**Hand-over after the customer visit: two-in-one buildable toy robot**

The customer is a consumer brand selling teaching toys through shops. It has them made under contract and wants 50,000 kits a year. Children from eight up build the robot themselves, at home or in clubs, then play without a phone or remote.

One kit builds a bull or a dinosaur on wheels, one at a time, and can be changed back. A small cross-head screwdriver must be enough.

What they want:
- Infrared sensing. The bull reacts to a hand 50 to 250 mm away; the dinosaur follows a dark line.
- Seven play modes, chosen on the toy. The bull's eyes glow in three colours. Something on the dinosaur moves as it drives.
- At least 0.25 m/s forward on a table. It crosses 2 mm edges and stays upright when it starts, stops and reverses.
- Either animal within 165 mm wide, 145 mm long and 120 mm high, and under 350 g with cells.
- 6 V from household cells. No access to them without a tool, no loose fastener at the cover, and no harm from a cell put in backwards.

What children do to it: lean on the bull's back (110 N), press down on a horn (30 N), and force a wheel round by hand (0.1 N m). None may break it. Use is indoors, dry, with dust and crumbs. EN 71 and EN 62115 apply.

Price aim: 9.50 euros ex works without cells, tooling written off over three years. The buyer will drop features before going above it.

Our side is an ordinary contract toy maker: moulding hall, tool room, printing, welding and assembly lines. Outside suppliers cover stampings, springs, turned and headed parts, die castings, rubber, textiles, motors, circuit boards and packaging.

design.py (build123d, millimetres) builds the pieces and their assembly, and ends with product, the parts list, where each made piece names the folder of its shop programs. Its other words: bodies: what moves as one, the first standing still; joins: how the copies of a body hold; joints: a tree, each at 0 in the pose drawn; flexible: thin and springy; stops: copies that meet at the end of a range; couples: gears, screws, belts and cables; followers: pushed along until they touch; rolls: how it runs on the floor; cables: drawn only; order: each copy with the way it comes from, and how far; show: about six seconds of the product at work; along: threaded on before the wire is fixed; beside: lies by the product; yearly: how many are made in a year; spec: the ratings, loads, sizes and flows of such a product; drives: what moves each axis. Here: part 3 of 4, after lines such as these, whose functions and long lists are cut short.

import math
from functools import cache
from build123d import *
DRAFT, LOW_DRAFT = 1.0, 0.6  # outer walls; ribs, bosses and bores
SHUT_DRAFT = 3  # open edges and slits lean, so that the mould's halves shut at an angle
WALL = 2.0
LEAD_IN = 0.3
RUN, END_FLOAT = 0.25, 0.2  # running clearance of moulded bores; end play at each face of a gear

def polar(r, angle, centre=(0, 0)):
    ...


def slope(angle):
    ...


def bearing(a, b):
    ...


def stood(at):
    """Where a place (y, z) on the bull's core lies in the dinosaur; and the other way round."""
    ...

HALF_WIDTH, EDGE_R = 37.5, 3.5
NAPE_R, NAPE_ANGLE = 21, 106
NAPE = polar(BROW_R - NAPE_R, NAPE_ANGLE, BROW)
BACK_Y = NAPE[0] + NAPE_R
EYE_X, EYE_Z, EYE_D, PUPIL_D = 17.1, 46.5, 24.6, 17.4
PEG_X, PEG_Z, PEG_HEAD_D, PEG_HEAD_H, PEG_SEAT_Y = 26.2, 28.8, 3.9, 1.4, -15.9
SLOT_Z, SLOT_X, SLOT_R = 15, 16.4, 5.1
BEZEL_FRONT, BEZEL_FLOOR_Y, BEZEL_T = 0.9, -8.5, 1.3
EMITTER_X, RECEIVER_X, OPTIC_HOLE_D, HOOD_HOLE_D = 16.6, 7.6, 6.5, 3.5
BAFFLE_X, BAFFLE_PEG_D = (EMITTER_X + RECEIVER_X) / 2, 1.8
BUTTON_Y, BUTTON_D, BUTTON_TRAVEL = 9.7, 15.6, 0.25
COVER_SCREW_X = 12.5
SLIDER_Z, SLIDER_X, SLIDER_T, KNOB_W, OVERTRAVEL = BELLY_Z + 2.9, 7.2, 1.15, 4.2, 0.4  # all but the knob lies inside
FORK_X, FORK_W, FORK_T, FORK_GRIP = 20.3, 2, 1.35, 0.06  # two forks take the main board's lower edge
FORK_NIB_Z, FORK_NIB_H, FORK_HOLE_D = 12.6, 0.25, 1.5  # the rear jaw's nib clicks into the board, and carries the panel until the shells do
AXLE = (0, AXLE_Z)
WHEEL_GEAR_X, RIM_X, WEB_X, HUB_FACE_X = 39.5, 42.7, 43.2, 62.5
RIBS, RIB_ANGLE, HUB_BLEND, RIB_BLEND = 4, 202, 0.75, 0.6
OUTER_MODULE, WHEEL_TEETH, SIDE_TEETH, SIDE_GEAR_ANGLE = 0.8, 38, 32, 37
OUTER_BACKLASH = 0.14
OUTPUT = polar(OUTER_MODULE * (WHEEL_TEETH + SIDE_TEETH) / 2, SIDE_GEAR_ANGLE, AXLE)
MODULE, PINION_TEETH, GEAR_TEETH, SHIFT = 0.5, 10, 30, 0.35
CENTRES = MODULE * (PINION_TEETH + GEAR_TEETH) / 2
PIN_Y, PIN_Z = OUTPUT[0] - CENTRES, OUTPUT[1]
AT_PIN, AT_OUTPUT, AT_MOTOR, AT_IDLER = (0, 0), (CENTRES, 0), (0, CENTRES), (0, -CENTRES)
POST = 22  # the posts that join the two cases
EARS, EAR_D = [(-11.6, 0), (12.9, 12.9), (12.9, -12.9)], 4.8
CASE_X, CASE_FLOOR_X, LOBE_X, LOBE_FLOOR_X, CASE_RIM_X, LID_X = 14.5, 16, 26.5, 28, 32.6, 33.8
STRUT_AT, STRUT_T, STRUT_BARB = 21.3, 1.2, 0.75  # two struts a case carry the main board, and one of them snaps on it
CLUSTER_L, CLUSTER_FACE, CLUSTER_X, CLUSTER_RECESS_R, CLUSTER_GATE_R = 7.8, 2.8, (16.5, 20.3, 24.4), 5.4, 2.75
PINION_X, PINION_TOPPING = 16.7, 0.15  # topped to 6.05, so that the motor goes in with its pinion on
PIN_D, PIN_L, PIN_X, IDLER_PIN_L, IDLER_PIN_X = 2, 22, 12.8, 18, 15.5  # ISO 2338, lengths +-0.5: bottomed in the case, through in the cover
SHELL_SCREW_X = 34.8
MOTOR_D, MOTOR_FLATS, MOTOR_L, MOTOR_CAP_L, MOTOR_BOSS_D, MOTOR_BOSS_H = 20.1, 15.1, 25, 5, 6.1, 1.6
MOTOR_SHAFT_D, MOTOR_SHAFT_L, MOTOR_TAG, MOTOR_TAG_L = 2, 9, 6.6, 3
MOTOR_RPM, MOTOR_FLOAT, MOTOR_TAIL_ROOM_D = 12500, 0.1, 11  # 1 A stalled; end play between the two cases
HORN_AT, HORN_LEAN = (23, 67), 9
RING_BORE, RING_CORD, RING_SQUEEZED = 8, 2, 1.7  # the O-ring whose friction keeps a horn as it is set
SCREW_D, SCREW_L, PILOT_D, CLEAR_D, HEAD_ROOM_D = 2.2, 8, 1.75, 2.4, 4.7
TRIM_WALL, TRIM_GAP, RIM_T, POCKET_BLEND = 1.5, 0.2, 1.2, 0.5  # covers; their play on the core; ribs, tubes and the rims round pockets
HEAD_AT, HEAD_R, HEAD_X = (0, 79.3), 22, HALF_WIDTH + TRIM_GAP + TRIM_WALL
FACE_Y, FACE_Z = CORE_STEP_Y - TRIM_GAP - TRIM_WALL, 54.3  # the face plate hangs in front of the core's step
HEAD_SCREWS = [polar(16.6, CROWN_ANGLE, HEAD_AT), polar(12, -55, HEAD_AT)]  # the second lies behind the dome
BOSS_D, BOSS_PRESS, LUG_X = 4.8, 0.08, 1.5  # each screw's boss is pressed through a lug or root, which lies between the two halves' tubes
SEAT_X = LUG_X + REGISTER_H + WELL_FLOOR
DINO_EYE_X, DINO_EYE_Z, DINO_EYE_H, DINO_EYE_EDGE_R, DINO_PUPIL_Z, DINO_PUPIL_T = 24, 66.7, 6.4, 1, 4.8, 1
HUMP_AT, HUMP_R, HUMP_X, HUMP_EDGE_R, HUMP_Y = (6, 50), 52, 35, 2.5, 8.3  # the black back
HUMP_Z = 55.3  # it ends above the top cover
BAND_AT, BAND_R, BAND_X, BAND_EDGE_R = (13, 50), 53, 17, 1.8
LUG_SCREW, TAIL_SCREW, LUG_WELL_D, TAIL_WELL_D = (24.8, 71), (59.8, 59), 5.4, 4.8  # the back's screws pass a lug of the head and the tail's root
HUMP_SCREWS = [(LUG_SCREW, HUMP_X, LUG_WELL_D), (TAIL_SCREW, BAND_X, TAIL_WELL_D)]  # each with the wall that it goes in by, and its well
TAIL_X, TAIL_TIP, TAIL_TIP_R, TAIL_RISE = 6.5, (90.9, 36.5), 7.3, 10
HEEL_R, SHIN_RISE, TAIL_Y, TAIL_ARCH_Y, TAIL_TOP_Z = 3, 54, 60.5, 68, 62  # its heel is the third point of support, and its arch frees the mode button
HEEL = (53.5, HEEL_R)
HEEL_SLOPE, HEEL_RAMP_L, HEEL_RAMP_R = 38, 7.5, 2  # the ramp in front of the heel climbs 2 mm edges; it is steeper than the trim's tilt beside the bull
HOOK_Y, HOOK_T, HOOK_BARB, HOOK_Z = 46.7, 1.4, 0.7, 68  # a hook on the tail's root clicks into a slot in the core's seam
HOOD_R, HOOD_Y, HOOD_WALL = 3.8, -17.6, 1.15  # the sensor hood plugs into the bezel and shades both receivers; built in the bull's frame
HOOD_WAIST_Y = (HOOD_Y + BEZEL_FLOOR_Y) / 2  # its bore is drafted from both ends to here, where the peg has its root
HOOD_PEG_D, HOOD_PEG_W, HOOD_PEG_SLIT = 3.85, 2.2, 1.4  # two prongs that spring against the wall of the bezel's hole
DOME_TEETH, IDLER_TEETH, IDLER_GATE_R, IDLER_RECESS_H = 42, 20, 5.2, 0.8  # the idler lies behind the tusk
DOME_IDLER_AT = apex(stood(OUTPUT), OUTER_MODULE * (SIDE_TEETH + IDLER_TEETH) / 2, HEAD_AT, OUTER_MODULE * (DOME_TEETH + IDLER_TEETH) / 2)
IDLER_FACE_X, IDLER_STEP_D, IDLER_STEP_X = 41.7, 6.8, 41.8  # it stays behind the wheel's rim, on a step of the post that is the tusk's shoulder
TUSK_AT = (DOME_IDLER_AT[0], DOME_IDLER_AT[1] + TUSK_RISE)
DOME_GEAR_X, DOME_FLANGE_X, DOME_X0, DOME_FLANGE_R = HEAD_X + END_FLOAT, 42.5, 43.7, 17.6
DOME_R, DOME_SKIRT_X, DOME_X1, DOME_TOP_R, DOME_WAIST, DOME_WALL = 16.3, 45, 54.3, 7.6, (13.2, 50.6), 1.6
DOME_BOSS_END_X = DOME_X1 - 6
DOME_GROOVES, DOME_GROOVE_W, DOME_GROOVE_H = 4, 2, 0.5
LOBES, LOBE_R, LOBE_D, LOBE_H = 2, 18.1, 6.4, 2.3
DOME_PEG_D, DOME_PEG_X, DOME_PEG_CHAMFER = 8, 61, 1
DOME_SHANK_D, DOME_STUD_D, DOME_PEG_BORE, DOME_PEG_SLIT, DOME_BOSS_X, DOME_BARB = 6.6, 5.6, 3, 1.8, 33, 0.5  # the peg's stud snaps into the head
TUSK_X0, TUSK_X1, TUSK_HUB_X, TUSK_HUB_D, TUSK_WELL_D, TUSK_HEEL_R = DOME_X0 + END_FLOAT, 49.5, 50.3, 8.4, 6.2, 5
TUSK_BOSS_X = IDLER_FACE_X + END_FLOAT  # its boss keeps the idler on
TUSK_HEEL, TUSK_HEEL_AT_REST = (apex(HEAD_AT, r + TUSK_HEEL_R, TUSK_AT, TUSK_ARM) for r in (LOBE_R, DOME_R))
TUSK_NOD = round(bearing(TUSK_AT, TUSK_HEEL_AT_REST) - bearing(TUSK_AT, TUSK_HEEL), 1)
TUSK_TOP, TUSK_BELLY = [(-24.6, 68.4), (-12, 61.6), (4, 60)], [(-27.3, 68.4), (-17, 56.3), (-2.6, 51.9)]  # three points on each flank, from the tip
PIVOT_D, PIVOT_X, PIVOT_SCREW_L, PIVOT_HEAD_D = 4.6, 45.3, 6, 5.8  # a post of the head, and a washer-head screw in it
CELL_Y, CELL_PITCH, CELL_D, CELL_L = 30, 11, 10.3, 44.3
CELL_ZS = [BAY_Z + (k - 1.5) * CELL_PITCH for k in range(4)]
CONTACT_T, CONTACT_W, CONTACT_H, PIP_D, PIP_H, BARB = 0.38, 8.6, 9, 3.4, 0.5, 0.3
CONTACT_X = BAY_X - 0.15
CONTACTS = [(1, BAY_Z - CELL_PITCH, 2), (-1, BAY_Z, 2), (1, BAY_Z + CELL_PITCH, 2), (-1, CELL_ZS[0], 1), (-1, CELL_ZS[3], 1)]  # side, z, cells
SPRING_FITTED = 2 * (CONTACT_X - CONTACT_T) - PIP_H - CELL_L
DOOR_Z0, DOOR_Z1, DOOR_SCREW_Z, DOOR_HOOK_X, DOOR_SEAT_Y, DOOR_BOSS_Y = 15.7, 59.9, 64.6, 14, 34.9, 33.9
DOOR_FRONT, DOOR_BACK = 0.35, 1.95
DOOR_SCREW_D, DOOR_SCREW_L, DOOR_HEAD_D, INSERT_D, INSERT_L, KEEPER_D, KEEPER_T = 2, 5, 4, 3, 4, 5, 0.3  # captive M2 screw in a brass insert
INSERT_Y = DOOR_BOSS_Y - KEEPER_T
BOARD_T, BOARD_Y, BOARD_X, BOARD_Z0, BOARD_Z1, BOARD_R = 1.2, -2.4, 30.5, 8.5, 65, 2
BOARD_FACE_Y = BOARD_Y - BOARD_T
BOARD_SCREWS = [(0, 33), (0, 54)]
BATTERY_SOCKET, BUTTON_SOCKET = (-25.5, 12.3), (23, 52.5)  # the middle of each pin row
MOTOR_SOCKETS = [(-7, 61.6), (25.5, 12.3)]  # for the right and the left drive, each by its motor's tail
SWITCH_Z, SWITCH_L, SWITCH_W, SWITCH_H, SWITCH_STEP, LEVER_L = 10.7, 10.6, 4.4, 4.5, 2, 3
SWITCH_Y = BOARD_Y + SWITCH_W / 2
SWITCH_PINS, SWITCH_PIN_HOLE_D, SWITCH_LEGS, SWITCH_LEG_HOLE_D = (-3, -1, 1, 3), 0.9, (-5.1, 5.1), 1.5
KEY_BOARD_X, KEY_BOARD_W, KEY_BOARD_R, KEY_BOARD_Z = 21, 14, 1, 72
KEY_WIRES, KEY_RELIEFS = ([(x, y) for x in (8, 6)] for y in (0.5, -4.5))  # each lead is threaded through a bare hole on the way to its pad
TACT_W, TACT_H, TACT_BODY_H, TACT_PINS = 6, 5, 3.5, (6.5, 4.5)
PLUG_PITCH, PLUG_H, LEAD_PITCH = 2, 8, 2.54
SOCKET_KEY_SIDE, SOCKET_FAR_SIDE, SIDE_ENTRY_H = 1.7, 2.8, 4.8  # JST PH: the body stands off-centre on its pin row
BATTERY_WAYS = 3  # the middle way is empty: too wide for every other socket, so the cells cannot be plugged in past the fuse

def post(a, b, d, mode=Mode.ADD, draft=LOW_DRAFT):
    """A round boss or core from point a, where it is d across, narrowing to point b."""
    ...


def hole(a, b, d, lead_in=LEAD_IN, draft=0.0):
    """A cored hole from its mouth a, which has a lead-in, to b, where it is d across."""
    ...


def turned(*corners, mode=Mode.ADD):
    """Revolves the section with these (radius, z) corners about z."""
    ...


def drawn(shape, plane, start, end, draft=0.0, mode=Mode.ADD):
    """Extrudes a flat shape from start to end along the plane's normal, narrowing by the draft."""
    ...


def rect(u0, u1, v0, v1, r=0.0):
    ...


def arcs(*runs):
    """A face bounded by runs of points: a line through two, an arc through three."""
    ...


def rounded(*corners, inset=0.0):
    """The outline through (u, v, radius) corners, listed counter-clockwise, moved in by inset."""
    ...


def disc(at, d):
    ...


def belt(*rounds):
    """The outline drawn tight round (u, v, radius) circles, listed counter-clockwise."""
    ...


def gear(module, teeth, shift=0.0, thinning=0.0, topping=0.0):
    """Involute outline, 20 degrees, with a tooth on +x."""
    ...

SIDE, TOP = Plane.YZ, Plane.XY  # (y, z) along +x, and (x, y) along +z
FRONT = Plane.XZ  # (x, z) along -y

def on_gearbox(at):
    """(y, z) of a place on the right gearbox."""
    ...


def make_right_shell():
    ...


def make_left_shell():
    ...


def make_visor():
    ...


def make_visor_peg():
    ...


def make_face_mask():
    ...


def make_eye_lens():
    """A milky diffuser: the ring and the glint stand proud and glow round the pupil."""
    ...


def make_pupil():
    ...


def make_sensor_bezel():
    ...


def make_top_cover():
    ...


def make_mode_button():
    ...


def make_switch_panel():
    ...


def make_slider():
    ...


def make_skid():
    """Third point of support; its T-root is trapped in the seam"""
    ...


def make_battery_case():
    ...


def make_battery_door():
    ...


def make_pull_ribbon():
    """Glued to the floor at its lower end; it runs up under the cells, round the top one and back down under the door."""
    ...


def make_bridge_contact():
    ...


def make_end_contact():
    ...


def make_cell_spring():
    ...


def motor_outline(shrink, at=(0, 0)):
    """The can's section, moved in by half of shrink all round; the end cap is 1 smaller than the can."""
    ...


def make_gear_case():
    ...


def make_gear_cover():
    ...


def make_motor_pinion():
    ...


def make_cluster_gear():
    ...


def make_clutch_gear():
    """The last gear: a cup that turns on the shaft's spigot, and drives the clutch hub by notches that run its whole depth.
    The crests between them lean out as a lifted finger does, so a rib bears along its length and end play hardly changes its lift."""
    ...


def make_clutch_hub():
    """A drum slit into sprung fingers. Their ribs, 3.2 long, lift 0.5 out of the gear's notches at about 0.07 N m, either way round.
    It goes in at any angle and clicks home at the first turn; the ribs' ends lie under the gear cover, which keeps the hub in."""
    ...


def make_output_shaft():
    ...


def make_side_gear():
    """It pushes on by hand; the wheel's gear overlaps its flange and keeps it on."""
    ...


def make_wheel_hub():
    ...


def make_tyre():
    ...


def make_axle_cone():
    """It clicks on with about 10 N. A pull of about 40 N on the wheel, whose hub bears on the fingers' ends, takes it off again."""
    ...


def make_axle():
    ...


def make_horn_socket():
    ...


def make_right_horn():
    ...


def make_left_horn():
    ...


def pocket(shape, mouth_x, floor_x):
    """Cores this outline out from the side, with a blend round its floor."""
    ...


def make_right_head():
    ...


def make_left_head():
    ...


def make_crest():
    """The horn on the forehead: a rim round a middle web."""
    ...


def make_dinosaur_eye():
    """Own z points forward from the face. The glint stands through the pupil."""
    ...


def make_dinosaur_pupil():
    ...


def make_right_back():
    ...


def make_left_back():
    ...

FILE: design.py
def tail_outline(inset=0.0):
    lower = bearing(HEEL, TAIL_TIP) - math.degrees(math.asin((TAIL_TIP_R - HEEL_R) / math.dist(HEEL, TAIL_TIP)))
    point = polar(TAIL_TIP_R / math.sin(math.radians(lower - TAIL_RISE) / 2), (lower + TAIL_RISE) / 2, TAIL_TIP)
    toe = polar(-HEEL_R / math.sin(math.radians(SHIN_RISE - lower) / 2), (lower + SHIN_RISE) / 2, HEEL)
    heel = polar(HEEL_R / math.cos(math.radians(lower + HEEL_SLOPE) / 2), 270 + (lower - HEEL_SLOPE) / 2, HEEL)
    ramp = polar(HEEL_RAMP_L, 180 - HEEL_SLOPE, heel)
    saddle, knee = ((y, on[1] + (y - on[0]) * slope(rise)) for y, on, rise in ((TAIL_ARCH_Y + 7.5, point, TAIL_RISE), (TAIL_ARCH_Y, toe, SHIN_RISE)))
    return rounded((*heel, HEEL_R), (*point, TAIL_TIP_R), (*saddle, 5), (TAIL_ARCH_Y - 1, TAIL_TOP_Z, 1.5),
                   (TAIL_Y, TAIL_TOP_Z, 0), (TAIL_Y, 48, 3), (TAIL_ARCH_Y, 41, 5), (*knee, 8), (*ramp, HEEL_RAMP_R), inset=inset)


def make_tail():
    """A rim round a middle web. The band's wall stands in a slot between the tail and its root."""
    seat_z = HUMP_Z - (HUMP_X - TAIL_X) * slope(SHUT_DRAFT) - 0.5
    outline = tail_outline() - (disc(BAND_AT, 2 * BAND_R + TRIM_GAP) & rect(0, 80, seat_z, 80))
    with BuildSketch() as hollow:
        add(tail_outline(RIM_T) & rect(0, 120, 0, seat_z - RIM_T))
        fillet(hollow.vertices().group_by(Axis.Y)[-1], 1)
    nape_y, nape_z = stood(NAPE)
    catch = nape_z + math.sqrt((NAPE_R - WALL) ** 2 - (HOOK_Y - TRIM_GAP - nape_y) ** 2) - TRIM_GAP
    root = rounded((TAIL_Y, seat_z - 3, 0), (TAIL_Y + 5, seat_z - 3, 0), (TAIL_Y + 5, HOOK_Z + 4, 0), (HOOK_Y, HOOK_Z + 4, 2), (HOOK_Y, catch, 0),
                   (HOOK_Y - HOOK_BARB, catch - 0.4, 0), (HOOK_Y - HOOK_BARB, catch - 0.8, 0), (HOOK_Y + 0.4, catch - 2.6, 0), (HOOK_Y + HOOK_T, catch - 2.6, 0),
                   (HOOK_Y + HOOK_T, HOOK_Z, 1), (TAIL_SCREW[0] - 7, HOOK_Z, 2), (TAIL_SCREW[0] - 4, seat_z + 3, 3)) & disc(BAND_AT, 2 * (BAND_R - TRIM_WALL) - TRIM_GAP)
    with BuildPart() as tail:
        drawn(root - disc(TAIL_SCREW, BOSS_D - BOSS_PRESS), SIDE, -LUG_X, LUG_X)
        for s in (-1, 1):
            drawn(outline, SIDE, 0, s * TAIL_X, LOW_DRAFT)
            pocket(hollow.face(), s * TAIL_X, s * TRIM_WALL / 2)
    return tail.part


def lobe(grow=0.0):
    """The cam lobe on the dome's rim, on +x."""
    return disc((LOBE_R - LOBE_D / 2, 0), LOBE_D + 2 * grow) - disc((0, 0), 2 * (DOME_R - DOME_WALL + 0.2 - grow))

def make_dome_gear():
    """Its flange lies over the idler's teeth, and has a notch for each lobe of the dome."""
    ring_bore = OUTER_MODULE * (DOME_TEETH - 2.5) - 3.6
    with BuildPart() as ring:
        post((0, 0, DOME_FLANGE_X), (0, 0, DOME_X0), 2 * DOME_FLANGE_R, draft=0)
        fillet(ring.edges().filter_by(GeomType.CIRCLE).sort_by(Axis.Z)[-1], 0.3)
        for k in range(LOBES):
            drawn(lobe(0.1).rotate(Axis.Z, 360 * k / LOBES), TOP, DOME_FLANGE_X, DOME_X0, mode=Mode.SUBTRACT)
        drawn(gear(OUTER_MODULE, DOME_TEETH, 0, OUTER_BACKLASH / 2, 0.1), TOP, DOME_FLANGE_X, DOME_GEAR_X + 0.1, LOW_DRAFT)
        with BuildPart(mode=Mode.SUBTRACT) as room:  # between hub and rim
            turned((DOME_SHANK_D / 2 + 1.4, DOME_GEAR_X), (ring_bore / 2, DOME_GEAR_X), (ring_bore / 2 - 0.1, DOME_FLANGE_X), (DOME_SHANK_D / 2 + 1.5, DOME_FLANGE_X))
            fillet(room.edges().filter_by(GeomType.CIRCLE).group_by(Axis.Z)[-1], 0.6)
        spigot = DOME_R - DOME_WALL + BOSS_PRESS / 2  # the dome is pressed on it
        turned((spigot - RIM_T, DOME_X0), (spigot, DOME_X0), (spigot, DOME_SKIRT_X - LEAD_IN), (spigot - LEAD_IN, DOME_SKIRT_X), (spigot - RIM_T + 0.1, DOME_SKIRT_X))
        post((0, 0, DOME_GEAR_X + 0.1), (0, 0, DOME_GEAR_X), DOME_SHANK_D + 2.6, draft=0)
        hole((0, 0, DOME_X0), (0, 0, DOME_GEAR_X), DOME_SHANK_D + RUN, draft=LOW_DRAFT)
    return ring.part


def dome_section(inset):
    """Half the dome's section, less inset all round."""
    r, top, foot = DOME_R - inset, DOME_X1 - inset, DOME_X0
    shoulder, crown = (r, DOME_SKIRT_X), (DOME_TOP_R - inset / 3, top)
    return arcs(((0, foot), (r, foot)), ((r, foot), shoulder), (shoulder, polar(inset, 215, DOME_WAIST), crown), (crown, (0, top)), ((0, top), (0, foot)))


def make_dome():
    with BuildPart() as dome:
        revolve(Plane.XZ * dome_section(0), Axis.Z)
        with BuildPart(mode=Mode.SUBTRACT):
            for k in range(DOME_GROOVES):
                drawn(rect(0, DOME_R + 1, -DOME_GROOVE_W / 2, DOME_GROOVE_W / 2).rotate(Axis.Z, 360 * (k + 0.5) / DOME_GROOVES), TOP, DOME_X0, DOME_X1)
            revolve(Plane.XZ * dome_section(DOME_GROOVE_H), Axis.Z, mode=Mode.SUBTRACT)
        for k in range(LOBES):
            with BuildPart() as cam:
                drawn(lobe().rotate(Axis.Z, 360 * k / LOBES), TOP, DOME_FLANGE_X + 0.1, DOME_X0 + LOBE_H)
                fillet(cam.faces().sort_by(Axis.Z)[-1].edges().filter_by(lambda e: e.radius < LOBE_D), 0.4)
        revolve(Plane.XZ * dome_section(DOME_WALL), Axis.Z, mode=Mode.SUBTRACT)
        post((0, 0, DOME_X1 - DOME_WALL), (0, 0, DOME_BOSS_END_X), DOME_SHANK_D + 2.8)
        hole((0, 0, DOME_X1), (0, 0, DOME_BOSS_END_X), DOME_SHANK_D + RUN, 0, LOW_DRAFT)
    return dome.part


def peg_bore(start):
    """From the peg's tip, or from beyond it, up into the head"""
    end = DOME_PEG_X - 1.8
    return Solid.make_cone(DOME_PEG_BORE / 2 + (end - start) * slope(LOW_DRAFT), DOME_PEG_BORE / 2, end - start, Plane((0, 0, start)))


def make_dome_peg():
    """The axle of dome and gear. Its shank stands on the head's side, and so sets their end play."""
    r, shank, head, shoulder, catch = DOME_STUD_D / 2, DOME_SHANK_D / 2, DOME_PEG_D / 2, DOME_X1 + END_FLOAT, DOME_BOSS_X - 0.15
    tip = catch - 2.2
    with BuildPart() as peg:
        turned((0, tip), (r - 0.2, tip), (r + DOME_BARB, catch - 0.5), (r + DOME_BARB, catch), (r, catch), (r, HEAD_X), (shank, HEAD_X),
               (shank, shoulder), (head, shoulder), (head, DOME_PEG_X), (0, DOME_PEG_X))
        chamfer(peg.edges().filter_by(GeomType.CIRCLE).sort_by(Axis.Z)[-1], DOME_PEG_CHAMFER)
        add(peg_bore(tip), mode=Mode.SUBTRACT)
        drawn(rect(-DOME_PEG_SLIT / 2, DOME_PEG_SLIT / 2, tip - 1, HEAD_X + 3, 0.8), SIDE, -head, head, mode=Mode.SUBTRACT)
        for s in (-1, 1):
            drawn(rect(-head, head, tip, catch), SIDE, s * (r - 1), s * head, mode=Mode.SUBTRACT)
    return peg.part


def make_dome_idler():
    face = IDLER_FACE_X
    with BuildPart() as idler:
        drawn(gear(OUTER_MODULE, IDLER_TEETH, 0, OUTER_BACKLASH / 2), TOP, DOME_GEAR_X, face)
        inner, outer, floor = IDLER_GATE_R - 1.1, IDLER_GATE_R + 1.1, face - IDLER_RECESS_H
        turned((inner, face), (inner + 0.2, floor), (outer - 0.2, floor), (outer, face), mode=Mode.SUBTRACT)  # the gate lies in this recess
        hole((0, 0, DOME_GEAR_X), (0, 0, face), IDLER_STEP_D + 0.2)
    return idler.part


@cache
def make_right_tusk():
    """A cup that is open toward the head, in acetal, which runs dry on the ABS of dome and post."""
    heel_foot = (TUSK_HEEL[0], TUSK_HEEL[1] - TUSK_HEEL_R + 0.3)
    outline, hub_r = arcs(TUSK_TOP, (TUSK_TOP[2], heel_foot), (heel_foot, TUSK_BELLY[2]), TUSK_BELLY, (TUSK_BELLY[0], TUSK_TOP[0])), TUSK_HUB_D / 2
    with BuildSketch() as blade:
        add(outline)
        fillet(blade.vertices().filter_by(lambda v: v.Y > TUSK_TOP[0][1] - 0.1), 1)
    with BuildSketch() as hollow:
        add(outline)
        offset(amount=-RIM_T)
        add(rect(-40, TUSK_AT[0] - hub_r, 40, TUSK_TOP[0][1] - 2.5), mode=Mode.INTERSECT)
        add(disc(TUSK_HEEL, 2 * (TUSK_HEEL_R - RIM_T)) & rect(TUSK_AT[0] + hub_r + 0.5, 20, 40, 70))
        fillet(hollow.vertices(), 0.5)
    with BuildPart() as tusk:
        for shape, top in ((blade.face(), TUSK_X1), (disc(TUSK_HEEL, 2 * TUSK_HEEL_R), TUSK_HUB_X), (disc(TUSK_AT, TUSK_HUB_D), TUSK_HUB_X)):
            with BuildPart() as step:
                drawn(shape, SIDE, TUSK_X0, top, DRAFT)
                fillet(step.faces().sort_by(Axis.X)[-1].edges(), 0.5)
        drawn(hollow.sketch, SIDE, TUSK_X0, TUSK_X1 - RIM_T, DRAFT, Mode.SUBTRACT)
        post((TUSK_X0, *TUSK_AT), (TUSK_BOSS_X, *TUSK_AT), PIVOT_D + 2.6)
        hole((TUSK_HUB_X, *TUSK_AT), (PIVOT_X - END_FLOAT, *TUSK_AT), TUSK_WELL_D, 0, LOW_DRAFT)
        hole((TUSK_BOSS_X, *TUSK_AT), (PIVOT_X, *TUSK_AT), PIVOT_D + 0.15)
    return tusk.part


def make_left_tusk():
    with BuildPart() as tusk:
        add(make_right_tusk().mirror(Plane.YZ))
    return tusk.part


def hood_outline(r):
    return belt((RECEIVER_X, SLOT_Z, r), (-RECEIVER_X, SLOT_Z, r))


def make_sensor_hood():
    """Its split peg holds by friction, and goes in and out by hand at each change of form."""
    x, z = HOOD_PEG_D / 2 + RIM_T, HOOD_PEG_W / 2
    prongs = (disc((0, SLOT_Z), HOOD_PEG_D) & rect(-x, x, SLOT_Z - z, SLOT_Z + z)) - rect(-HOOD_PEG_SLIT / 2, HOOD_PEG_SLIT / 2, 0, 2 * SLOT_Z)
    with BuildPart() as hood:
        drawn(hood_outline(HOOD_R), FRONT, -HOOD_Y, -BEZEL_FLOOR_Y, LOW_DRAFT)
        for end in (HOOD_Y, BEZEL_FLOOR_Y):
            drawn(hood_outline(HOOD_R - HOOD_WALL), FRONT, -end, -HOOD_WAIST_Y, LOW_DRAFT, Mode.SUBTRACT)
        # A bridge between the receivers carries the peg
        drawn(rect(-x, x, SLOT_Z - HOOD_R + 0.5, SLOT_Z + HOOD_R - 0.5), FRONT, -HOOD_WAIST_Y, RIM_T - HOOD_WAIST_Y)
        drawn(prongs, FRONT, -HOOD_WAIST_Y, 2.2 - BOARD_FACE_Y, LOW_DRAFT)
        tips = hood.edges().group_by(Axis.Y)[-1].sort_by(Axis.X)
        chamfer([tips[0], tips[-1]], LEAD_IN)
    return hood.part


# ---------------------------------------------------------------- boards

def socket_pins(at, ways):
    return [(at[0] + (k - (ways - 1) / 2) * PLUG_PITCH, at[1]) for k in range(ways)]


def board_corners():
    """(x, z, radius) round the main board, with a notch and a step for the gear cases' barbed struts."""
    x, catch, room = LOBE_X - 0.6, STRUT_AT - STRUT_T / 2 - 0.05, STRUT_AT + STRUT_T / 2 + STRUT_BARB + 0.2
    return [(-BOARD_X, BOARD_Z0, BOARD_R), (BOARD_X, BOARD_Z0, BOARD_R),
            (BOARD_X, PIN_Z - room, 0.5), (x, PIN_Z - room, 0.6), (x, PIN_Z - catch, 0.6), (BOARD_X, PIN_Z - catch, 0.5),
            (BOARD_X, BOARD_Z1, BOARD_R), (-x, BOARD_Z1, 1), (-x, PIN_Z + catch, 0.6), (-BOARD_X, PIN_Z + catch, 0.5)]


def make_main_board():
    """Own x and y are the robot's x and z; the top face looks forward."""
    with BuildPart() as board:
        with BuildSketch() as blank:
            Polygon(*(c[:2] for c in board_corners()), align=None)
            for x, z, r in board_corners():
                fillet(blank.vertices().sort_by_distance((x, z))[0], r)
            for d, places in (
                    (CLEAR_D, BOARD_SCREWS),
                    (BAFFLE_PEG_D, [(-BAFFLE_X, SLOT_Z), (BAFFLE_X, SLOT_Z)]),
                    (FORK_HOLE_D, [(-FORK_X, FORK_NIB_Z), (FORK_X, FORK_NIB_Z)]),
                    (0.9, [(s * x + t * LEAD_PITCH / 2, SLOT_Z) for s in (-1, 1) for x in (EMITTER_X, RECEIVER_X) for t in (-1, 1)]),
                    (SWITCH_PIN_HOLE_D, [(x, SWITCH_Z) for x in SWITCH_PINS]),
                    (SWITCH_LEG_HOLE_D, [(x, SWITCH_Z) for x in SWITCH_LEGS]),
                    (0.75, socket_pins(BATTERY_SOCKET, BATTERY_WAYS) + [pin for at in MOTOR_SOCKETS for pin in socket_pins(at, 2)]),
                    (0.75, [(BUTTON_SOCKET[0], BUTTON_SOCKET[1] + s * PLUG_PITCH / 2) for s in (-1, 1)])):
                with Locations(*places):
                    Circle(d / 2, mode=Mode.SUBTRACT)
        extrude(amount=BOARD_T)
    return board.part


def make_button_board():
    with BuildPart() as board:
        with BuildSketch():
            RectangleRounded(2 * KEY_BOARD_X, KEY_BOARD_W, KEY_BOARD_R)
            with GridLocations(2 * COVER_SCREW_X, 0, 2, 1):
                Circle(CLEAR_D / 2, mode=Mode.SUBTRACT)
            with GridLocations(*TACT_PINS, 2, 2):
                Circle(0.55, mode=Mode.SUBTRACT)
            with Locations(*KEY_WIRES):
                Circle(0.45, mode=Mode.SUBTRACT)
            with Locations(*KEY_RELIEFS):
                Circle(0.5, mode=Mode.SUBTRACT)
        extrude(amount=BOARD_T)
    return board.part


# ---------------------------------------------------------------- bought parts

def make_motor():
    with BuildPart() as motor:
        drawn(motor_outline(0), TOP, 0, MOTOR_CAP_L - MOTOR_L)
        fillet(motor.faces().sort_by(Axis.Z)[-1].edges(), 0.9)
        drawn(motor_outline(1), TOP, MOTOR_CAP_L - MOTOR_L, -MOTOR_L)
        post((0, 0, -MOTOR_L - 1.5), (0, 0, MOTOR_BOSS_H), MOTOR_BOSS_D, draft=0)
        hole((0, 0, MOTOR_BOSS_H), (0, 0, -2.6), MOTOR_SHAFT_D + 0.04, 0)
        for x in (-MOTOR_TAG, MOTOR_TAG):
            drawn(rect(x - 0.2, x + 0.2, -1, 1), TOP, -MOTOR_L, -MOTOR_L - MOTOR_TAG_L)
    return motor.part


def make_motor_shaft():
    with BuildPart() as shaft:
        post((0, 0, -2.5), (0, 0, MOTOR_SHAFT_L), MOTOR_SHAFT_D, draft=0)
        chamfer(shaft.edges().group_by(Axis.Z)[-1], 0.2)
    return shaft.part


def make_gear_pin(length=PIN_L):
    with BuildPart() as pin:
        post((0, 0, 0), (0, 0, length), PIN_D, draft=0)
        chamfer(pin.edges().filter_by(GeomType.CIRCLE), 0.2)
    return pin.part


def make_friction_ring():
    with BuildPart() as ring:
        Torus((RING_BORE + RING_CORD) / 2, RING_CORD / 2)
    return ring.part


def make_tapping_screw():
    r = SCREW_D / 2
    with BuildPart() as screw:
        turned((0, -SCREW_L), (0.2, -SCREW_L), (r, 1.76 - SCREW_L), (r, 0), (2.1, 0), (2.1, 1.06), (1.4, 1.83), (0, 1.83))
        for turn in (0, 90):
            drawn(rect(-1.1, 1.1, -0.25, 0.25).rotate(Axis.Z, turn), TOP, 1.83, 0.85, mode=Mode.SUBTRACT)
    return screw.part


def make_tusk_screw():
    r, washer = SCREW_D / 2, PIVOT_HEAD_D / 2
    with BuildPart() as screw:
        turned((0, -PIVOT_SCREW_L), (0.2, -PIVOT_SCREW_L), (r, 1.76 - PIVOT_SCREW_L), (r, 0), (washer, 0), (washer, 0.5), (2, 0.5), (2, 1.2), (1.4, 1.9), (0, 1.9))
        for turn in (0, 90):
            drawn(rect(-1.1, 1.1, -0.25, 0.25).rotate(Axis.Z, turn), TOP, 1.9, 0.9, mode=Mode.SUBTRACT)
    return screw.part


def make_door_screw():
    r, head = DOOR_SCREW_D / 2, DOOR_HEAD_D / 2
    with BuildPart() as screw:
        turned((0, -DOOR_SCREW_L), (r - 0.25, -DOOR_SCREW_L), (r, 0.25 - DOOR_SCREW_L), (r, 0), (head, 0), (head, 0.7), (1.2, 1.6), (0, 1.6))
        for turn in (0, 90):
            drawn(rect(-1, 1, -0.22, 0.22).rotate(Axis.Z, turn), TOP, 1.6, 0.65, mode=Mode.SUBTRACT)
    return screw.part


def make_door_insert():
    with BuildPart() as insert:
        turned((DOOR_SCREW_D / 2, 0), (DOOR_SCREW_D / 2, -INSERT_L), (INSERT_D / 2, -INSERT_L), (INSERT_D / 2, 0))
    return insert.part


def make_screw_keeper():
    with BuildPart() as keeper:
        turned((DOOR_SCREW_D / 2, 0), (KEEPER_D / 2, 0), (KEEPER_D / 2, KEEPER_T), (DOOR_SCREW_D / 2, KEEPER_T))
    return keeper.part


def make_cell():
    r, shoulder = CELL_D / 2, CELL_L - 1.2
    with BuildPart() as cell:
        turned((0, 0), (r - 0.4, 0), (r, 0.5), (r, shoulder - 0.5), (r - 0.4, shoulder), (1.85, shoulder), (1.85, CELL_L), (0, CELL_L))
    return cell.part


def make_optic():
    """5 mm infrared emitter or phototransistor."""
    with BuildPart() as optic:
        turned((0, 0), (2.9, 0), (2.9, 1), (2.5, 1), (2.5, 8.6), (0, 8.6))
        fillet(optic.edges().filter_by(GeomType.CIRCLE).sort_by(Axis.Z)[-1], 2.45)
        for x in (-LEAD_PITCH / 2, LEAD_PITCH / 2):
            drawn(rect(x - 0.25, x + 0.25, -0.25, 0.25), TOP, 0, -BOARD_T - 1.2)
    return optic.part


def make_slide_switch():
    """Right-angle switch: it lies on the board's back, and its lever points to -y."""
    with BuildPart() as switch:
        drawn(rect(-SWITCH_L / 2, SWITCH_L / 2, -SWITCH_H / 2, SWITCH_H / 2), TOP, 0, SWITCH_W)
        drawn(rect(-1 - SWITCH_STEP, 1 + SWITCH_STEP, -SWITCH_H / 2, 1 - SWITCH_H / 2), TOP, SWITCH_W / 2 - 0.85, SWITCH_W / 2 + 0.85, mode=Mode.SUBTRACT)
        for x in SWITCH_PINS:
            drawn(rect(x - 0.3, x + 0.3, -0.15, 0.15), TOP, 0, -3)
        for x in SWITCH_LEGS:
            drawn(rect(x - 0.15, x + 0.15, -0.55, 0.55), TOP, 0, -3)
    return switch.part


def make_switch_lever():
    with BuildPart() as lever:
        drawn(rect(-1, 1, -SWITCH_H / 2 - LEVER_L, 0.95 - SWITCH_H / 2), TOP, SWITCH_W / 2 - 0.75, SWITCH_W / 2 + 0.75)
    return lever.part


def make_tact_switch():
    with BuildPart() as switch:
        drawn(rect(-TACT_W / 2, TACT_W / 2, -TACT_W / 2, TACT_W / 2), TOP, 0, TACT_BODY_H)
        hole((0, 0, TACT_BODY_H), (0, 0, TACT_BODY_H - 0.8 - BUTTON_TRAVEL), 3.7, 0)
        with BuildSketch(TOP.offset(1.3)):
            with GridLocations(TACT_PINS[0] - 0.3, TACT_PINS[1], 2, 2):
                Rectangle(0.4, 0.6)
        extrude(amount=-4.3)
    return switch.part


def make_tact_plunger():
    with BuildPart() as plunger:
        post((0, 0, TACT_BODY_H - 0.8), (0, 0, TACT_H), 3.5, draft=0)
    return plunger.part


def ph_socket(ways, side_entry=False):
    """Keyed 2 mm socket (JST PH). The plug comes in along -z, and the key lies at -y; a side-entry socket has its board at +y."""
    x, low, high = ways * PLUG_PITCH / 2 + 0.95, -SOCKET_KEY_SIDE, SOCKET_FAR_SIDE
    with BuildPart() as socket:
        drawn(rect(-x, x, low, low + SIDE_ENTRY_H if side_entry else high), TOP, -1.6 if side_entry else 0, 6)
        drawn(rect(0.5 - x, x - 0.5, low + 0.5, high - 0.5), TOP, 6, 1.5, mode=Mode.SUBTRACT)
        drawn(rect(-0.7, 0.7, low, low + 0.5), TOP, 6, 2.5, mode=Mode.SUBTRACT)
        for u, _ in socket_pins((0, 0), ways):
            if side_entry:
                drawn(rect(u - 0.25, u + 0.25, low + SIDE_ENTRY_H, low + SIDE_ENTRY_H + 3.2), TOP, -0.5, 0)
            else:
                drawn(rect(u - 0.25, u + 0.25, -0.25, 0.25), TOP, 0, -3.2)
    return socket.part


def ph_plug(ways):
    x, low, high = ways * PLUG_PITCH / 2 + 0.95, -SOCKET_KEY_SIDE, SOCKET_FAR_SIDE
    with BuildPart() as plug:
        drawn(rect(0.5 - x, x - 0.5, low + 0.49, high - 0.49), TOP, 1.5, 6)
        drawn(rect(-0.6, 0.6, low + 0.05, low + 0.5), TOP, 2.7, 6)
        drawn(rect(-x, x, low + 0.05, high - 0.05), TOP, 6, PLUG_H)
    return plug.part


# ---------------------------------------------------------------- places

def outward(s, at, x=0.0, turn=0.0):
    """Own z points out of side s (1 right, -1 left) from the place at = (y, z), and own x points back."""
    return Plane((s * x, *at), x_dir=(0, 1, 0), z_dir=(s, 0, 0)).location * Rot(0, 0, turn)


def in_gearbox(s, at, x=0.0, turn=0.0):
    return outward(s, (PIN_Y + at[0], PIN_Z + s * at[1]), x, turn)


def meshing(turn, teeth, bearing, other_teeth):
    """The turn at which a gear that lies at this bearing meshes with one that stands at turn."""
    return bearing + 180 + 180 / other_teeth - (turn - bearing) * teeth / other_teeth


def wheel_turn(s):
    turn, pitch = meshing(0, SIDE_TEETH, s * (180 + SIDE_GEAR_ANGLE), WHEEL_TEETH), 360 / WHEEL_TEETH
    return turn + pitch * round((RIB_ANGLE - turn) / pitch)


THIRD_TURN = meshing(0, GEAR_TEETH, 180, PINION_TEETH)
SECOND_TURN = meshing(THIRD_TURN, GEAR_TEETH, 270, PINION_TEETH)
FIRST_TURN = meshing(SECOND_TURN, GEAR_TEETH, 90, PINION_TEETH)
PINION_TURN = meshing(FIRST_TURN, GEAR_TEETH, 90, PINION_TEETH)
CLUSTERS = list(zip((AT_PIN, AT_IDLER, AT_PIN), CLUSTER_X, (FIRST_TURN, SECOND_TURN, THIRD_TURN)))
SIDES = (1, -1)
PLUS_SIDES = (1, -1, 1, -1)  # where each cell's plus pole lies, from the bottom up


def facing(x, y, z, way=-1):
    """Own z points forward (or back, with way = 1), own y up."""
    return Plane((x, y, z), x_dir=(-way, 0, 0), z_dir=(0, way, 0)).location


SIDE_ENTRY = (BUTTON_SOCKET[0] + 0.25, BOARD_Y + SIDE_ENTRY_H - SOCKET_KEY_SIDE, BUTTON_SOCKET[1])  # the button's socket looks to the right


def on_bay_wall(s, z):
    """Own z points into the bay from its end wall on side s, own y toward the door."""
    return Plane((s * CONTACT_X, CELL_Y, z), x_dir=(0, 0, s), z_dir=(-s, 0, 0)).location


def dome_turn(s):
    """A lobe points at the tusk's heel."""
    return s * bearing(HEAD_AT, TUSK_HEEL)


def idler_turn(s):
    return meshing(dome_turn(s), DOME_TEETH, s * bearing(HEAD_AT, DOME_IDLER_AT), IDLER_TEETH)


def on_face(s):
    """Own z points out of the head's face, at the eye on side s."""
    return Pos(s * DINO_EYE_X, FACE_Y + DINO_EYE_X * slope(DRAFT), DINO_EYE_Z) * Rot(0, 0, s * DRAFT) * facing(0, 0, 0)


TRIM_AT, HOOD_AT = (-160, 40), (-160, -10)
EYE_RIM = (FACE_Y + DINO_EYE_X * slope(DRAFT) - DINO_EYE_H + DINO_EYE_EDGE_R,
           DINO_EYE_Z - EYE_D / 2 + (DINO_EYE_H - DINO_EYE_EDGE_R - RIM_T) * slope(DRAFT) + DINO_EYE_EDGE_R)
TRIM_TILT = math.degrees(math.asin((HEEL_R - DINO_EYE_EDGE_R) / math.dist(EYE_RIM, HEEL))) - bearing(EYE_RIM, HEEL)
TRIM = Pos(*TRIM_AT, DINO_EYE_EDGE_R) * Rot(TRIM_TILT, 0, 0) * Pos(0, -EYE_RIM[0], -EYE_RIM[1])


if __name__ == "__main__":
    here, key_board = Location(), Pos(0, BUTTON_Y, KEY_BOARD_Z)
    case, lid, pin, motor, rotor, pinion = make_gear_case(), make_gear_cover(), make_gear_pin(), make_motor(), make_motor_shaft(), make_motor_pinion()
    cluster, clutch_gear, clutch_hub, shaft, side_gear = make_cluster_gear(), make_clutch_gear(), make_clutch_hub(), make_output_shaft(), make_side_gear()
    hub, tyre, cone, horn_socket = make_wheel_hub(), make_tyre(), make_axle_cone(), make_horn_socket()
    lens, pupil, peg, optic, screw = make_eye_lens(), make_pupil(), make_visor_peg(), make_optic(), make_tapping_screw()
    bridge, spring, cell, socket2, plug2 = make_bridge_contact(), make_cell_spring(), make_cell(), ph_socket(2), ph_plug(2)
    end_contact, ring, idler_pin = make_end_contact(), make_friction_ring(), make_gear_pin(IDLER_PIN_L)
    dinosaur_eye, dinosaur_pupil, tusk_screw = make_dinosaur_eye(), make_dinosaur_pupil(), make_tusk_screw()
    dome_gear, dome, dome_peg, dome_idler = make_dome_gear(), make_dome(), make_dome_peg(), make_dome_idler()
    side_entry = Plane(SIDE_ENTRY, x_dir=(0, 0, 1), z_dir=(1, 0, 0)).location
    assembly = Compound(children=[
        here * make_right_shell(),  # Right shell-1
        here * make_left_shell(),  # Left shell-1
        here * make_visor(),  # Visor-1
        *[facing(s * PEG_X, PEG_SEAT_Y, PEG_Z) * peg for s in SIDES],  # Visor peg
        here * make_face_mask(),  # Face mask-1
        *[Pos(s * EYE_X, 0, 0) * lens for s in SIDES],  # Eye lens
        *[Pos(s * EYE_X, 0, 0) * pupil for s in SIDES],  # Pupil
        here * make_sensor_bezel(),  # Sensor bezel-1
        here * make_top_cover(),  # Top cover-1
        here * make_mode_button(),  # Mode button-1
        here * make_switch_panel(),  # Switch panel-1
        Pos(0, SWITCH_Y, SLIDER_Z) * make_slider(),  # Slider-1
        here * make_skid(),  # Skid-1
        here * make_battery_case(),  # Battery case-1
        here * make_battery_door(),  # Battery door-1
        *[on_bay_wall(s, z) * bridge for s, z, cells in CONTACTS if cells == 2],  # Bridge contact
        *[on_bay_wall(s, z) * end_contact for s, z, cells in CONTACTS if cells == 1],  # End contact
        *[on_bay_wall(-s, z) * Pos(0, 0, CONTACT_T) * spring for s, z in zip(PLUS_SIDES, CELL_ZS)],  # Cell spring
        *[on_bay_wall(-s, z) * Pos(0, 0, CONTACT_T + SPRING_FITTED) * cell for s, z in zip(PLUS_SIDES, CELL_ZS)],  # Cell
        here * make_pull_ribbon(),  # Pull ribbon-1
        *[in_gearbox(s, AT_PIN) * case for s in SIDES],  # Gear case
        *[in_gearbox(s, AT_PIN) * lid for s in SIDES],  # Gear cover
        *[in_gearbox(s, AT_PIN, PIN_X) * pin for s in SIDES],  # Gear pin
        *[in_gearbox(s, AT_IDLER, IDLER_PIN_X) * idler_pin for s in SIDES],  # Idler pin
        *[in_gearbox(s, AT_MOTOR, CASE_X) * motor for s in SIDES],  # Motor
        *[in_gearbox(s, AT_MOTOR, CASE_X) * rotor for s in SIDES],  # Motor shaft
        *[in_gearbox(s, AT_MOTOR, PINION_X, PINION_TURN) * pinion for s in SIDES],  # Motor pinion
        *[in_gearbox(s, *place) * cluster for s in SIDES for place in CLUSTERS],  # Cluster gear
        *[outward(s, OUTPUT) * clutch_gear for s in SIDES],  # Clutch gear
        *[outward(s, OUTPUT) * clutch_hub for s in SIDES],  # Clutch hub
        *[outward(s, OUTPUT) * shaft for s in SIDES],  # Output shaft
        *[outward(s, OUTPUT) * side_gear for s in SIDES],  # Side gear
        outward(1, AXLE) * make_axle(),  # Axle-1
        *[outward(s, AXLE, turn=wheel_turn(s)) * hub for s in SIDES],  # Wheel hub
        *[outward(s, AXLE) * tyre for s in SIDES],  # Tyre
        *[outward(s, AXLE) * cone for s in SIDES],  # Axle cone
        *[outward(s, HORN_AT, turn=-s * HORN_LEAN) * horn_socket for s in SIDES],  # Horn socket
        *[outward(s, HORN_AT, HALF_WIDTH + RING_SQUEEZED / 2) * ring for s in SIDES],  # Friction ring
        outward(1, HORN_AT, turn=-HORN_LEAN) * make_right_horn(),  # Right horn-1
        outward(-1, HORN_AT, turn=HORN_LEAN) * make_left_horn(),  # Left horn-1
        facing(0, BOARD_Y, 0) * make_main_board(),  # Main board-1
        *[facing(s * EMITTER_X, BOARD_FACE_Y, SLOT_Z) * optic for s in SIDES],  # Infrared emitter
        *[facing(s * RECEIVER_X, BOARD_FACE_Y, SLOT_Z) * optic for s in SIDES],  # Infrared receiver
        facing(0, BOARD_Y, SWITCH_Z, 1) * make_slide_switch(),  # Slide switch-1
        facing(0, BOARD_Y, SWITCH_Z, 1) * make_switch_lever(),  # Switch lever-1
        facing(BATTERY_SOCKET[0], BOARD_Y, BATTERY_SOCKET[1], 1) * ph_socket(BATTERY_WAYS),  # Battery socket-1
        facing(BATTERY_SOCKET[0], BOARD_Y, BATTERY_SOCKET[1], 1) * ph_plug(BATTERY_WAYS),  # Battery plug-1
        side_entry * ph_socket(2, side_entry=True),  # Button socket-1
        side_entry * plug2,  # Button plug-1
        *[facing(x, BOARD_Y, z, 1) * socket2 for x, z in MOTOR_SOCKETS],  # Motor socket

        *[facing(x, BOARD_Y, z, 1) * plug2 for x, z in MOTOR_SOCKETS],  # Motor plug
        key_board * Pos(0, 0, -BOARD_T) * make_button_board(),  # Button board-1
        key_board * make_tact_switch(),  # Tact switch-1
        key_board * make_tact_plunger(),  # Tact plunger-1
        *[in_gearbox(s, (0, POST), 2.3) * screw for s in SIDES],  # Case screw
        *[facing(x, BOARD_Y, z, 1) * screw for x, z in BOARD_SCREWS],  # Board screw
        *[key_board * Pos(s * COVER_SCREW_X, 0, -BOARD_T) * Rot(180, 0, 0) * screw for s in SIDES],  # Cover screw
        facing(0, INSERT_Y, DOOR_SCREW_Z, 1) * make_door_insert(),  # Door insert-1
        facing(0, INSERT_Y, DOOR_SCREW_Z, 1) * make_screw_keeper(),  # Screw keeper-1
        facing(0, DOOR_SEAT_Y, DOOR_SCREW_Z, 1) * make_door_screw(),  # Door screw-1
        *[outward(s, on_gearbox(at), SHELL_SCREW_X) * screw for s in SIDES for at in EARS],  # Shell screw
        TRIM * make_right_head(),  # Right head-1
        TRIM * make_left_head(),  # Left head-1
        TRIM * make_crest(),  # Crest-1
        *[TRIM * on_face(s) * dinosaur_eye for s in SIDES],  # Dinosaur eye
        *[TRIM * on_face(s) * Pos(0, 0, DINO_PUPIL_Z) * dinosaur_pupil for s in SIDES],  # Dinosaur pupil
        TRIM * make_right_back(),  # Right back-1
        TRIM * make_left_back(),  # Left back-1
        TRIM * make_tail(),  # Tail-1
        *[TRIM * outward(s, HEAD_AT, turn=dome_turn(s)) * dome_gear for s in SIDES],  # Dome gear
        *[TRIM * outward(s, HEAD_AT, turn=dome_turn(s)) * dome for s in SIDES],  # Dome
        *[TRIM * outward(s, HEAD_AT) * dome_peg for s in SIDES],  # Dome peg
        *[TRIM * outward(s, DOME_IDLER_AT, turn=idler_turn(s)) * dome_idler for s in SIDES],  # Dome idler
        TRIM * make_right_tusk(),  # Right tusk-1
        TRIM * make_left_tusk(),  # Left tusk-1
        *[TRIM * outward(s, TUSK_AT, PIVOT_X) * tusk_screw for s in SIDES],  # Tusk screw
        *[TRIM * outward(1, at, SEAT_X) * screw for at in HEAD_SCREWS],  # Head screw
        *[TRIM * outward(-1, at, SEAT_X) * screw for at, _, _ in HUMP_SCREWS],  # Back screw
        Pos(HOOD_AT[0], HOOD_AT[1] + SLOT_Z, -HOOD_Y) * Rot(90, 0, 0) * make_sensor_hood(),  # Sensor hood-1
    ])


def made(folder, material, finish):
    return {"folder": folder, "material": material, "finish": finish}


def bought(name, material, finish, grams):
    return {"bought": name, "material": material, "finish": finish, "grams": grams}


def hinge(name, moves, at, x, **more):
    return {"name": name, "type": "hinge", "on": "body", "moves": moves, "at": [x, *at], "axis": [1, 0, 0], **more}


def put(copies, way, travel):
    return {"put": copies.split(", "), "from": list(way), "travel": travel}


def trim_hinge(name, at, x, **more):
    _, y, z = (TRIM * Pos(0, *at)).position
    return hinge(name, name, (y, z), TRIM_AT[0] + x, **more)


YELLOW, BLACK, BLUE = "#ffd91a plastic", "#121216 plastic", "#4f55c4 plastic"
MOTOR = "small brushed DC motor 130, 6 V, 12500 rpm"
SLIDE_SWITCH = "slide switch SP3T, 3 positions, 10.6 x 4.4, 2 mm travel, lever 3, right angle, 12 V 0.1 A"
TACT_SWITCH = "momentary push switch for boards, 6 mm square, 1.6 N, 12 V 50 mA"
UP, DOWN, FORE, AFT, RIGHT, LEFT = (0, 0, 1), (0, 0, -1), (0, -1, 0), (0, 1, 0), (1, 0, 0), (-1, 0, 0)
NAMED_SIDES = [(1, "right", 1), (-1, "left", 2)]  # sign of x, name, number of the copy
STAGES = ("first gear", "second gear", "third gear")
STAGE_RATIO, OUTER_RATIO = GEAR_TEETH / PINION_TEETH, WHEEL_TEETH / SIDE_TEETH
WHEEL_RPM = MOTOR_RPM / (STAGE_RATIO ** 4 * OUTER_RATIO)  # 96:1, 130 rpm, 0.34 m/s
# The weight rests on the skid with 0.03 N m, which the drives exceed, and the chin has no runner. So the controller pulses both bridges and
# never steps them: it takes RAMP_SECONDS from rest to full speed or back (1.1 m/s2; the skid lifts at 3), and backs at no more than
# BACKING_SHARE of full speed (0.11 m/s), at which the skid rides over a 2 mm edge and drops back
RAMP_SECONDS, BACKING_SHARE = 0.3, 1 / 3

bodies = {"body": [], "button": ["Mode button-1", "Tact plunger-1"], "slider": ["Slider-1", "Switch lever-1"]}
# The tact switch's dome returns the button, and the slide switch's detents hold the slider. Both caps have some lost motion besides
joints = [{"name": "mode button", "type": "slide", "on": "body", "moves": "button", "at": [0, BUTTON_Y, KEY_BOARD_Z + TACT_H], "axis": [0, 0, -1],
           "range": [0, BUTTON_TRAVEL], "holds_by": ["Tact plunger-1", "Tact switch-1"]},
          {"name": "form switch", "type": "slide", "on": "body", "moves": "slider", "at": [0, SWITCH_Y, SLIDER_Z], "axis": [1, 0, 0],
           "range": [-SWITCH_STEP, SWITCH_STEP], "holds_by": ["Switch lever-1", "Slide switch-1"]}]
couples, followers, drives, joins = [], [], [], []
for s, side, n in NAMED_SIDES:
    shell, horn, clusters = f"{side.title()} shell-1", f"{side.title()} horn-1", [f"Cluster gear-{3 * n - 2 + k}" for k in range(3)]
    bodies |= {f"{side} wheel": [f"Wheel hub-{n}", f"Tyre-{n}"], f"{side} horn": [horn, f"Horn socket-{n}", f"Friction ring-{n}"],
               f"{side} output": [f"Clutch gear-{n}", f"Clutch hub-{n}", f"Output shaft-{n}", f"Side gear-{n}"],
               **{f"{side} {stage}": [copy] for stage, copy in zip(STAGES, clusters)}, f"{side} rotor": [f"Motor shaft-{n}", f"Motor pinion-{n}"]}
    joints += [hinge(f"{side} wheel", f"{side} wheel", AXLE, s * WEB_X),
               hinge(f"{side} output", f"{side} output", OUTPUT, s * LID_X),
               *(hinge(f"{side} {stage}", f"{side} {stage}", (PIN_Y, PIN_Z + s * at[1]), s * (x + CLUSTER_L / 2)) for stage, (at, x, _) in zip(STAGES, CLUSTERS)),
               hinge(f"{side} rotor", f"{side} rotor", (PIN_Y, PIN_Z + s * CENTRES), s * CASE_X),
               hinge(f"{side} horn", f"{side} horn", HORN_AT, s * (HALF_WIDTH - WALL), holds_by=[f"Friction ring-{n}", shell])]
    train = [(f"{side} output", f"Clutch gear-{n}"), *zip((f"{side} {stage}" for stage in STAGES[::-1]), clusters[::-1]), (f"{side} rotor", f"Motor pinion-{n}")]
    couples += [{"follows": f"{side} output", "drive": f"{side} wheel", "ratio": -OUTER_RATIO, "between": [f"Side gear-{n}", f"Wheel hub-{n}"]},
                *({"follows": fast, "drive": slow, "ratio": -STAGE_RATIO, "between": [small, large]} for (slow, large), (fast, small) in zip(train, train[1:]))]
    # Rated: the motor's 0.7 mN m at best efficiency, less a tenth at each mesh. Peak: where the clutch slips, just short of the driver's 0.47 A. Speed: running free.
    drives.append({"joint": f"{side} wheel", "by": [f"Motor-{n}", f"Motor shaft-{n}"], "rated": 0.04, "peak": 0.075, "speed": round(6 * WHEEL_RPM), "brake": False,
                   "ramp_seconds": RAMP_SECONDS, "backing_speed": round(6 * WHEEL_RPM * BACKING_SHARE)})
    joins += [[f"Tyre-{n}", f"Wheel hub-{n}", "press"], [f"Axle cone-{n}", "Axle-1", "snap"], [f"Motor pinion-{n}", f"Motor shaft-{n}", "press"],
              [f"Output shaft-{n}", f"Clutch hub-{n}", "press"], [f"Side gear-{n}", f"Output shaft-{n}", "press"],
              [f"Gear case-{n}", "Main board-1", "snap"], [f"Visor peg-{n}", "Face mask-1", "snap"],
              *([f"{pin} pin-{n}", f"Gear {part}-{n}", "press"] for pin in ("Gear", "Idler") for part in ("case", "cover")),
              [f"Infrared emitter-{n}", "Main board-1", "solder"], [f"Infrared receiver-{n}", "Main board-1", "solder"]]
    # The trim's own gears stand idle in this build: on the dinosaur each idler meshes with a side gear, and each tusk nods four times a second
    tusk, head = f"{side.title()} tusk-1", f"{side.title()} head-1"
    bodies |= {f"{side} idler": [f"Dome idler-{n}"], f"{side} dome": [f"Dome gear-{n}", f"Dome-{n}"], f"{side} tusk": [tusk]}
    joints += [trim_hinge(f"{side} idler", DOME_IDLER_AT, s * DOME_GEAR_X), trim_hinge(f"{side} dome", HEAD_AT, s * DOME_X0),
               trim_hinge(f"{side} tusk", TUSK_AT, s * TUSK_X0, range=[0, TUSK_NOD])]
    couples.append({"follows": f"{side} dome", "drive": f"{side} idler", "ratio": -IDLER_TEETH / DOME_TEETH, "between": [f"Dome gear-{n}", f"Dome idler-{n}"]})
    followers.append({"joint": f"{side} tusk", "between": [tusk, f"Dome-{n}"], "toward": 1})
    joins += [[f"Dinosaur eye-{n}", head, "snap"], [f"Dinosaur pupil-{n}", f"Dinosaur eye-{n}", "glue"], [f"Dome peg-{n}", head, "snap"],
              [f"Dome-{n}", f"Dome gear-{n}", "press"]]
LEADS = [("Battery", 1), ("Motor", 1), ("Motor", 2), ("Button", 1)]
SPRING_PLATES = ("End contact-1", "Bridge contact-1", "Bridge contact-2", "Bridge contact-3")
joins += [["Slide switch-1", "Main board-1", "solder"], ["Tact switch-1", "Button board-1", "solder"],
          ["Door insert-1", "Battery case-1", "press"],  # it is melted in
          ["Switch panel-1", "Main board-1", "snap"], ["Pull ribbon-1", "Battery case-1", "glue"],
          *([copy, "Left head-1", "press"] for copy in ("Crest-1", "Right head-1")),
          *([copy, "Right back-1", "press"] for copy in ("Right head-1", "Left head-1", "Tail-1", "Left back-1")),
          *([f"{name} socket-{n}", "Main board-1", "solder"] for name, n in LEADS), *([f"{name} plug-{n}", f"{name} socket-{n}", "press"] for name, n in LEADS),
          *([plate, "Battery case-1", "snap" if plate.startswith("Bridge") else "press"] for plate in (*SPRING_PLATES, "End contact-2")),
          *([f"Cell spring-{k + 1}", plate, "solder"] for k, plate in enumerate(SPRING_PLATES))]


def gearbox_steps():
    """Each motor comes with its lead and plug, and has its pinion pressed on while the shaft's rear end can be backed.
    The battery bay hooks on the right case's tongue, and the left case shuts it in."""
    steps = [{"group": f"motor {n}", "steps": [put(f"Motor-{n}, Motor shaft-{n}", (s, 0, 0), 20), put(f"Motor pinion-{n}", (s, 0, 0), 20)]} for s, _, n in NAMED_SIDES]
    steps += [{"group": "battery bay", "steps": contact_steps()}, {"group": "left case", "steps": [put("Gear case-2", RIGHT, 40), put("@motor 2", RIGHT, 40)]},
              put("Gear case-1", LEFT, 40), put("@motor 1", LEFT, 40), put("@battery bay", LEFT, 60), put("@left case", LEFT, 60)]
    for s, _, n in NAMED_SIDES:
        out = (s, 0, 0)
        steps += [put(copies, out, 40) for copies in (
            f"Case screw-{n}", f"Gear pin-{n}, Idler pin-{n}", *(f"Cluster gear-{3 * n - 2 + k}" for k in range(3)), f"Clutch gear-{n}")]
        steps += [{"group": f"output {n}", "steps": [put(f"Clutch hub-{n}", out, 20), put(f"Output shaft-{n}", out, 20)]},
                  put(f"@output {n}", out, 30), put(f"Gear cover-{n}", out, 30)]
    return steps


def contact_steps():
    steps = [put("Battery case-1", AFT, 20)]
    for k, (plate, s) in enumerate(zip(SPRING_PLATES, PLUS_SIDES)):
        steps += [{"group": f"contact {k + 1}", "steps": [put(plate, AFT, 10), put(f"Cell spring-{k + 1}", (s, 0, 0), 10)]}, put(f"@contact {k + 1}", AFT, 20)]
    return steps + [put("End contact-2", AFT, 20), put("Door insert-1", AFT, 10)]


def trim_steps():
    """The head's halves close on the crest's root, and the back's on the head's lug and the tail's root."""
    fore = polar(1, 180 + TRIM_TILT)
    steps = [put("Left head-1", LEFT, 20), put("Crest-1", RIGHT, 20), put("Right head-1", RIGHT, 30), put("Head screw-1, Head screw-2", RIGHT, 50),
             put("Right back-1", RIGHT, 50), put("Tail-1", LEFT, 20), put("Left back-1", LEFT, 50), put("Back screw-1, Back screw-2", LEFT, 50)]
    for s, side, n in NAMED_SIDES:
        steps += [put(f"{part}-{n}", (s * slope(DRAFT), *fore), 15) for part in ("Dinosaur eye", "Dinosaur pupil")]
        steps += [put(copy, (s, 0, 0), 35) for copy in (f"Dome idler-{n}", f"Dome gear-{n}", f"Dome-{n}", f"Dome peg-{n}", f"{side.title()} tusk-1", f"Tusk screw-{n}")]
    return steps


# The screwed gearbox is the chassis: battery bay, face and switch panel are fast on it, and plugged in, before it goes into the left shell.
order = [
    *gearbox_steps(),
    {"group": "button board", "steps": [put("Button board-1", UP, 10), put("Tact switch-1, Tact plunger-1", UP, 15)]},
    {"group": "top", "steps": [put("Top cover-1", DOWN, 20), put("Mode button-1", DOWN, 25), put("@button board", DOWN, 25), put("Cover screw-1, Cover screw-2", DOWN, 15)]},
    {"group": "mask", "steps": [put("Face mask-1", FORE, 20), put("Eye lens-1, Eye lens-2", FORE, 20), put("Pupil-1, Pupil-2", FORE, 20),
                                put("Visor-1", FORE, 20), put("Visor peg-1, Visor peg-2", FORE, 15)]},
    {"group": "face", "steps": [put("Main board-1", FORE, 20), put("Infrared emitter-1, Infrared emitter-2, Infrared receiver-1, Infrared receiver-2", FORE, 15),
                                put("Slide switch-1, Switch lever-1", AFT, 15), put("Battery socket-1, Motor socket-1, Motor socket-2, Button socket-1", AFT, 15),
                                put("Sensor bezel-1", FORE, 20), put("@mask", FORE, 30), put("Board screw-1, Board screw-2", AFT, 15),
                                put("Motor plug-1", AFT, 15)]},  # on its lead, as the face is offered up to the gearbox
    put("@face", FORE, 15), put("Battery plug-1, Motor plug-2", AFT, 6),
    {"group": "switch panel", "steps": [put("Switch panel-1", DOWN, 15), put("Slider-1", UP, 15)]}, put("@switch panel", DOWN, 15),
    put("Left shell-1", LEFT, 80), put("Shell screw-4, Shell screw-5, Shell screw-6", LEFT, 15),
    put("@top", RIGHT, 80), put("Button plug-1", RIGHT, 15), put("Skid-1", RIGHT, 50),
    put("Right shell-1", RIGHT, 80), put("Shell screw-1, Shell screw-2, Shell screw-3", RIGHT, 15),
    put("Axle-1", RIGHT, 140),
    *(put(copies, (s, 0, 0), 40) for s, side, n in NAMED_SIDES for copies in (f"Side gear-{n}", f"Wheel hub-{n}", f"Tyre-{n}", f"Axle cone-{n}")),
    *(step for s, side, n in NAMED_SIDES for step in (
        {"group": f"{side} horn", "steps": [put(f"{side.title()} horn-1", (s, 0, 0), 20), *(put(f"{part}-{n}", (-s, 0, 0), 20) for part in ("Horn socket", "Friction ring"))]},
        {**put(f"@{side} horn", (s, 0, 0), 30), "turn": {"at": [s * HALF_WIDTH, *HORN_AT], "axis": [1, 0, 0], "angle": HORN_LEAN - 90}})),
    put("Pull ribbon-1", AFT, 25),  # its tail hangs out until the cells are in
    put("Cell-1, Cell-2, Cell-3, Cell-4", AFT, 25),
    put("Screw keeper-1", AFT, 15),  # in the works it is pushed on the screw behind the loose door
    {**put("Battery door-1", AFT, 25), "turn": {"at": [0, BACK_Y - DOOR_FRONT, DOOR_Z0 + 0.2], "axis": [-1, 0, 0], "angle": 35}},
    put("Door screw-1", AFT, 15),
    {"group": "trim", "steps": trim_steps()}, put("@trim", UP, 20), put("Sensor hood-1", UP, 20),
]


def lead(colour, d, *points):
    return {"d": d, "finish": f"{colour} plastic", "through": [["body", list(at), list(way)] for at, way in points]}
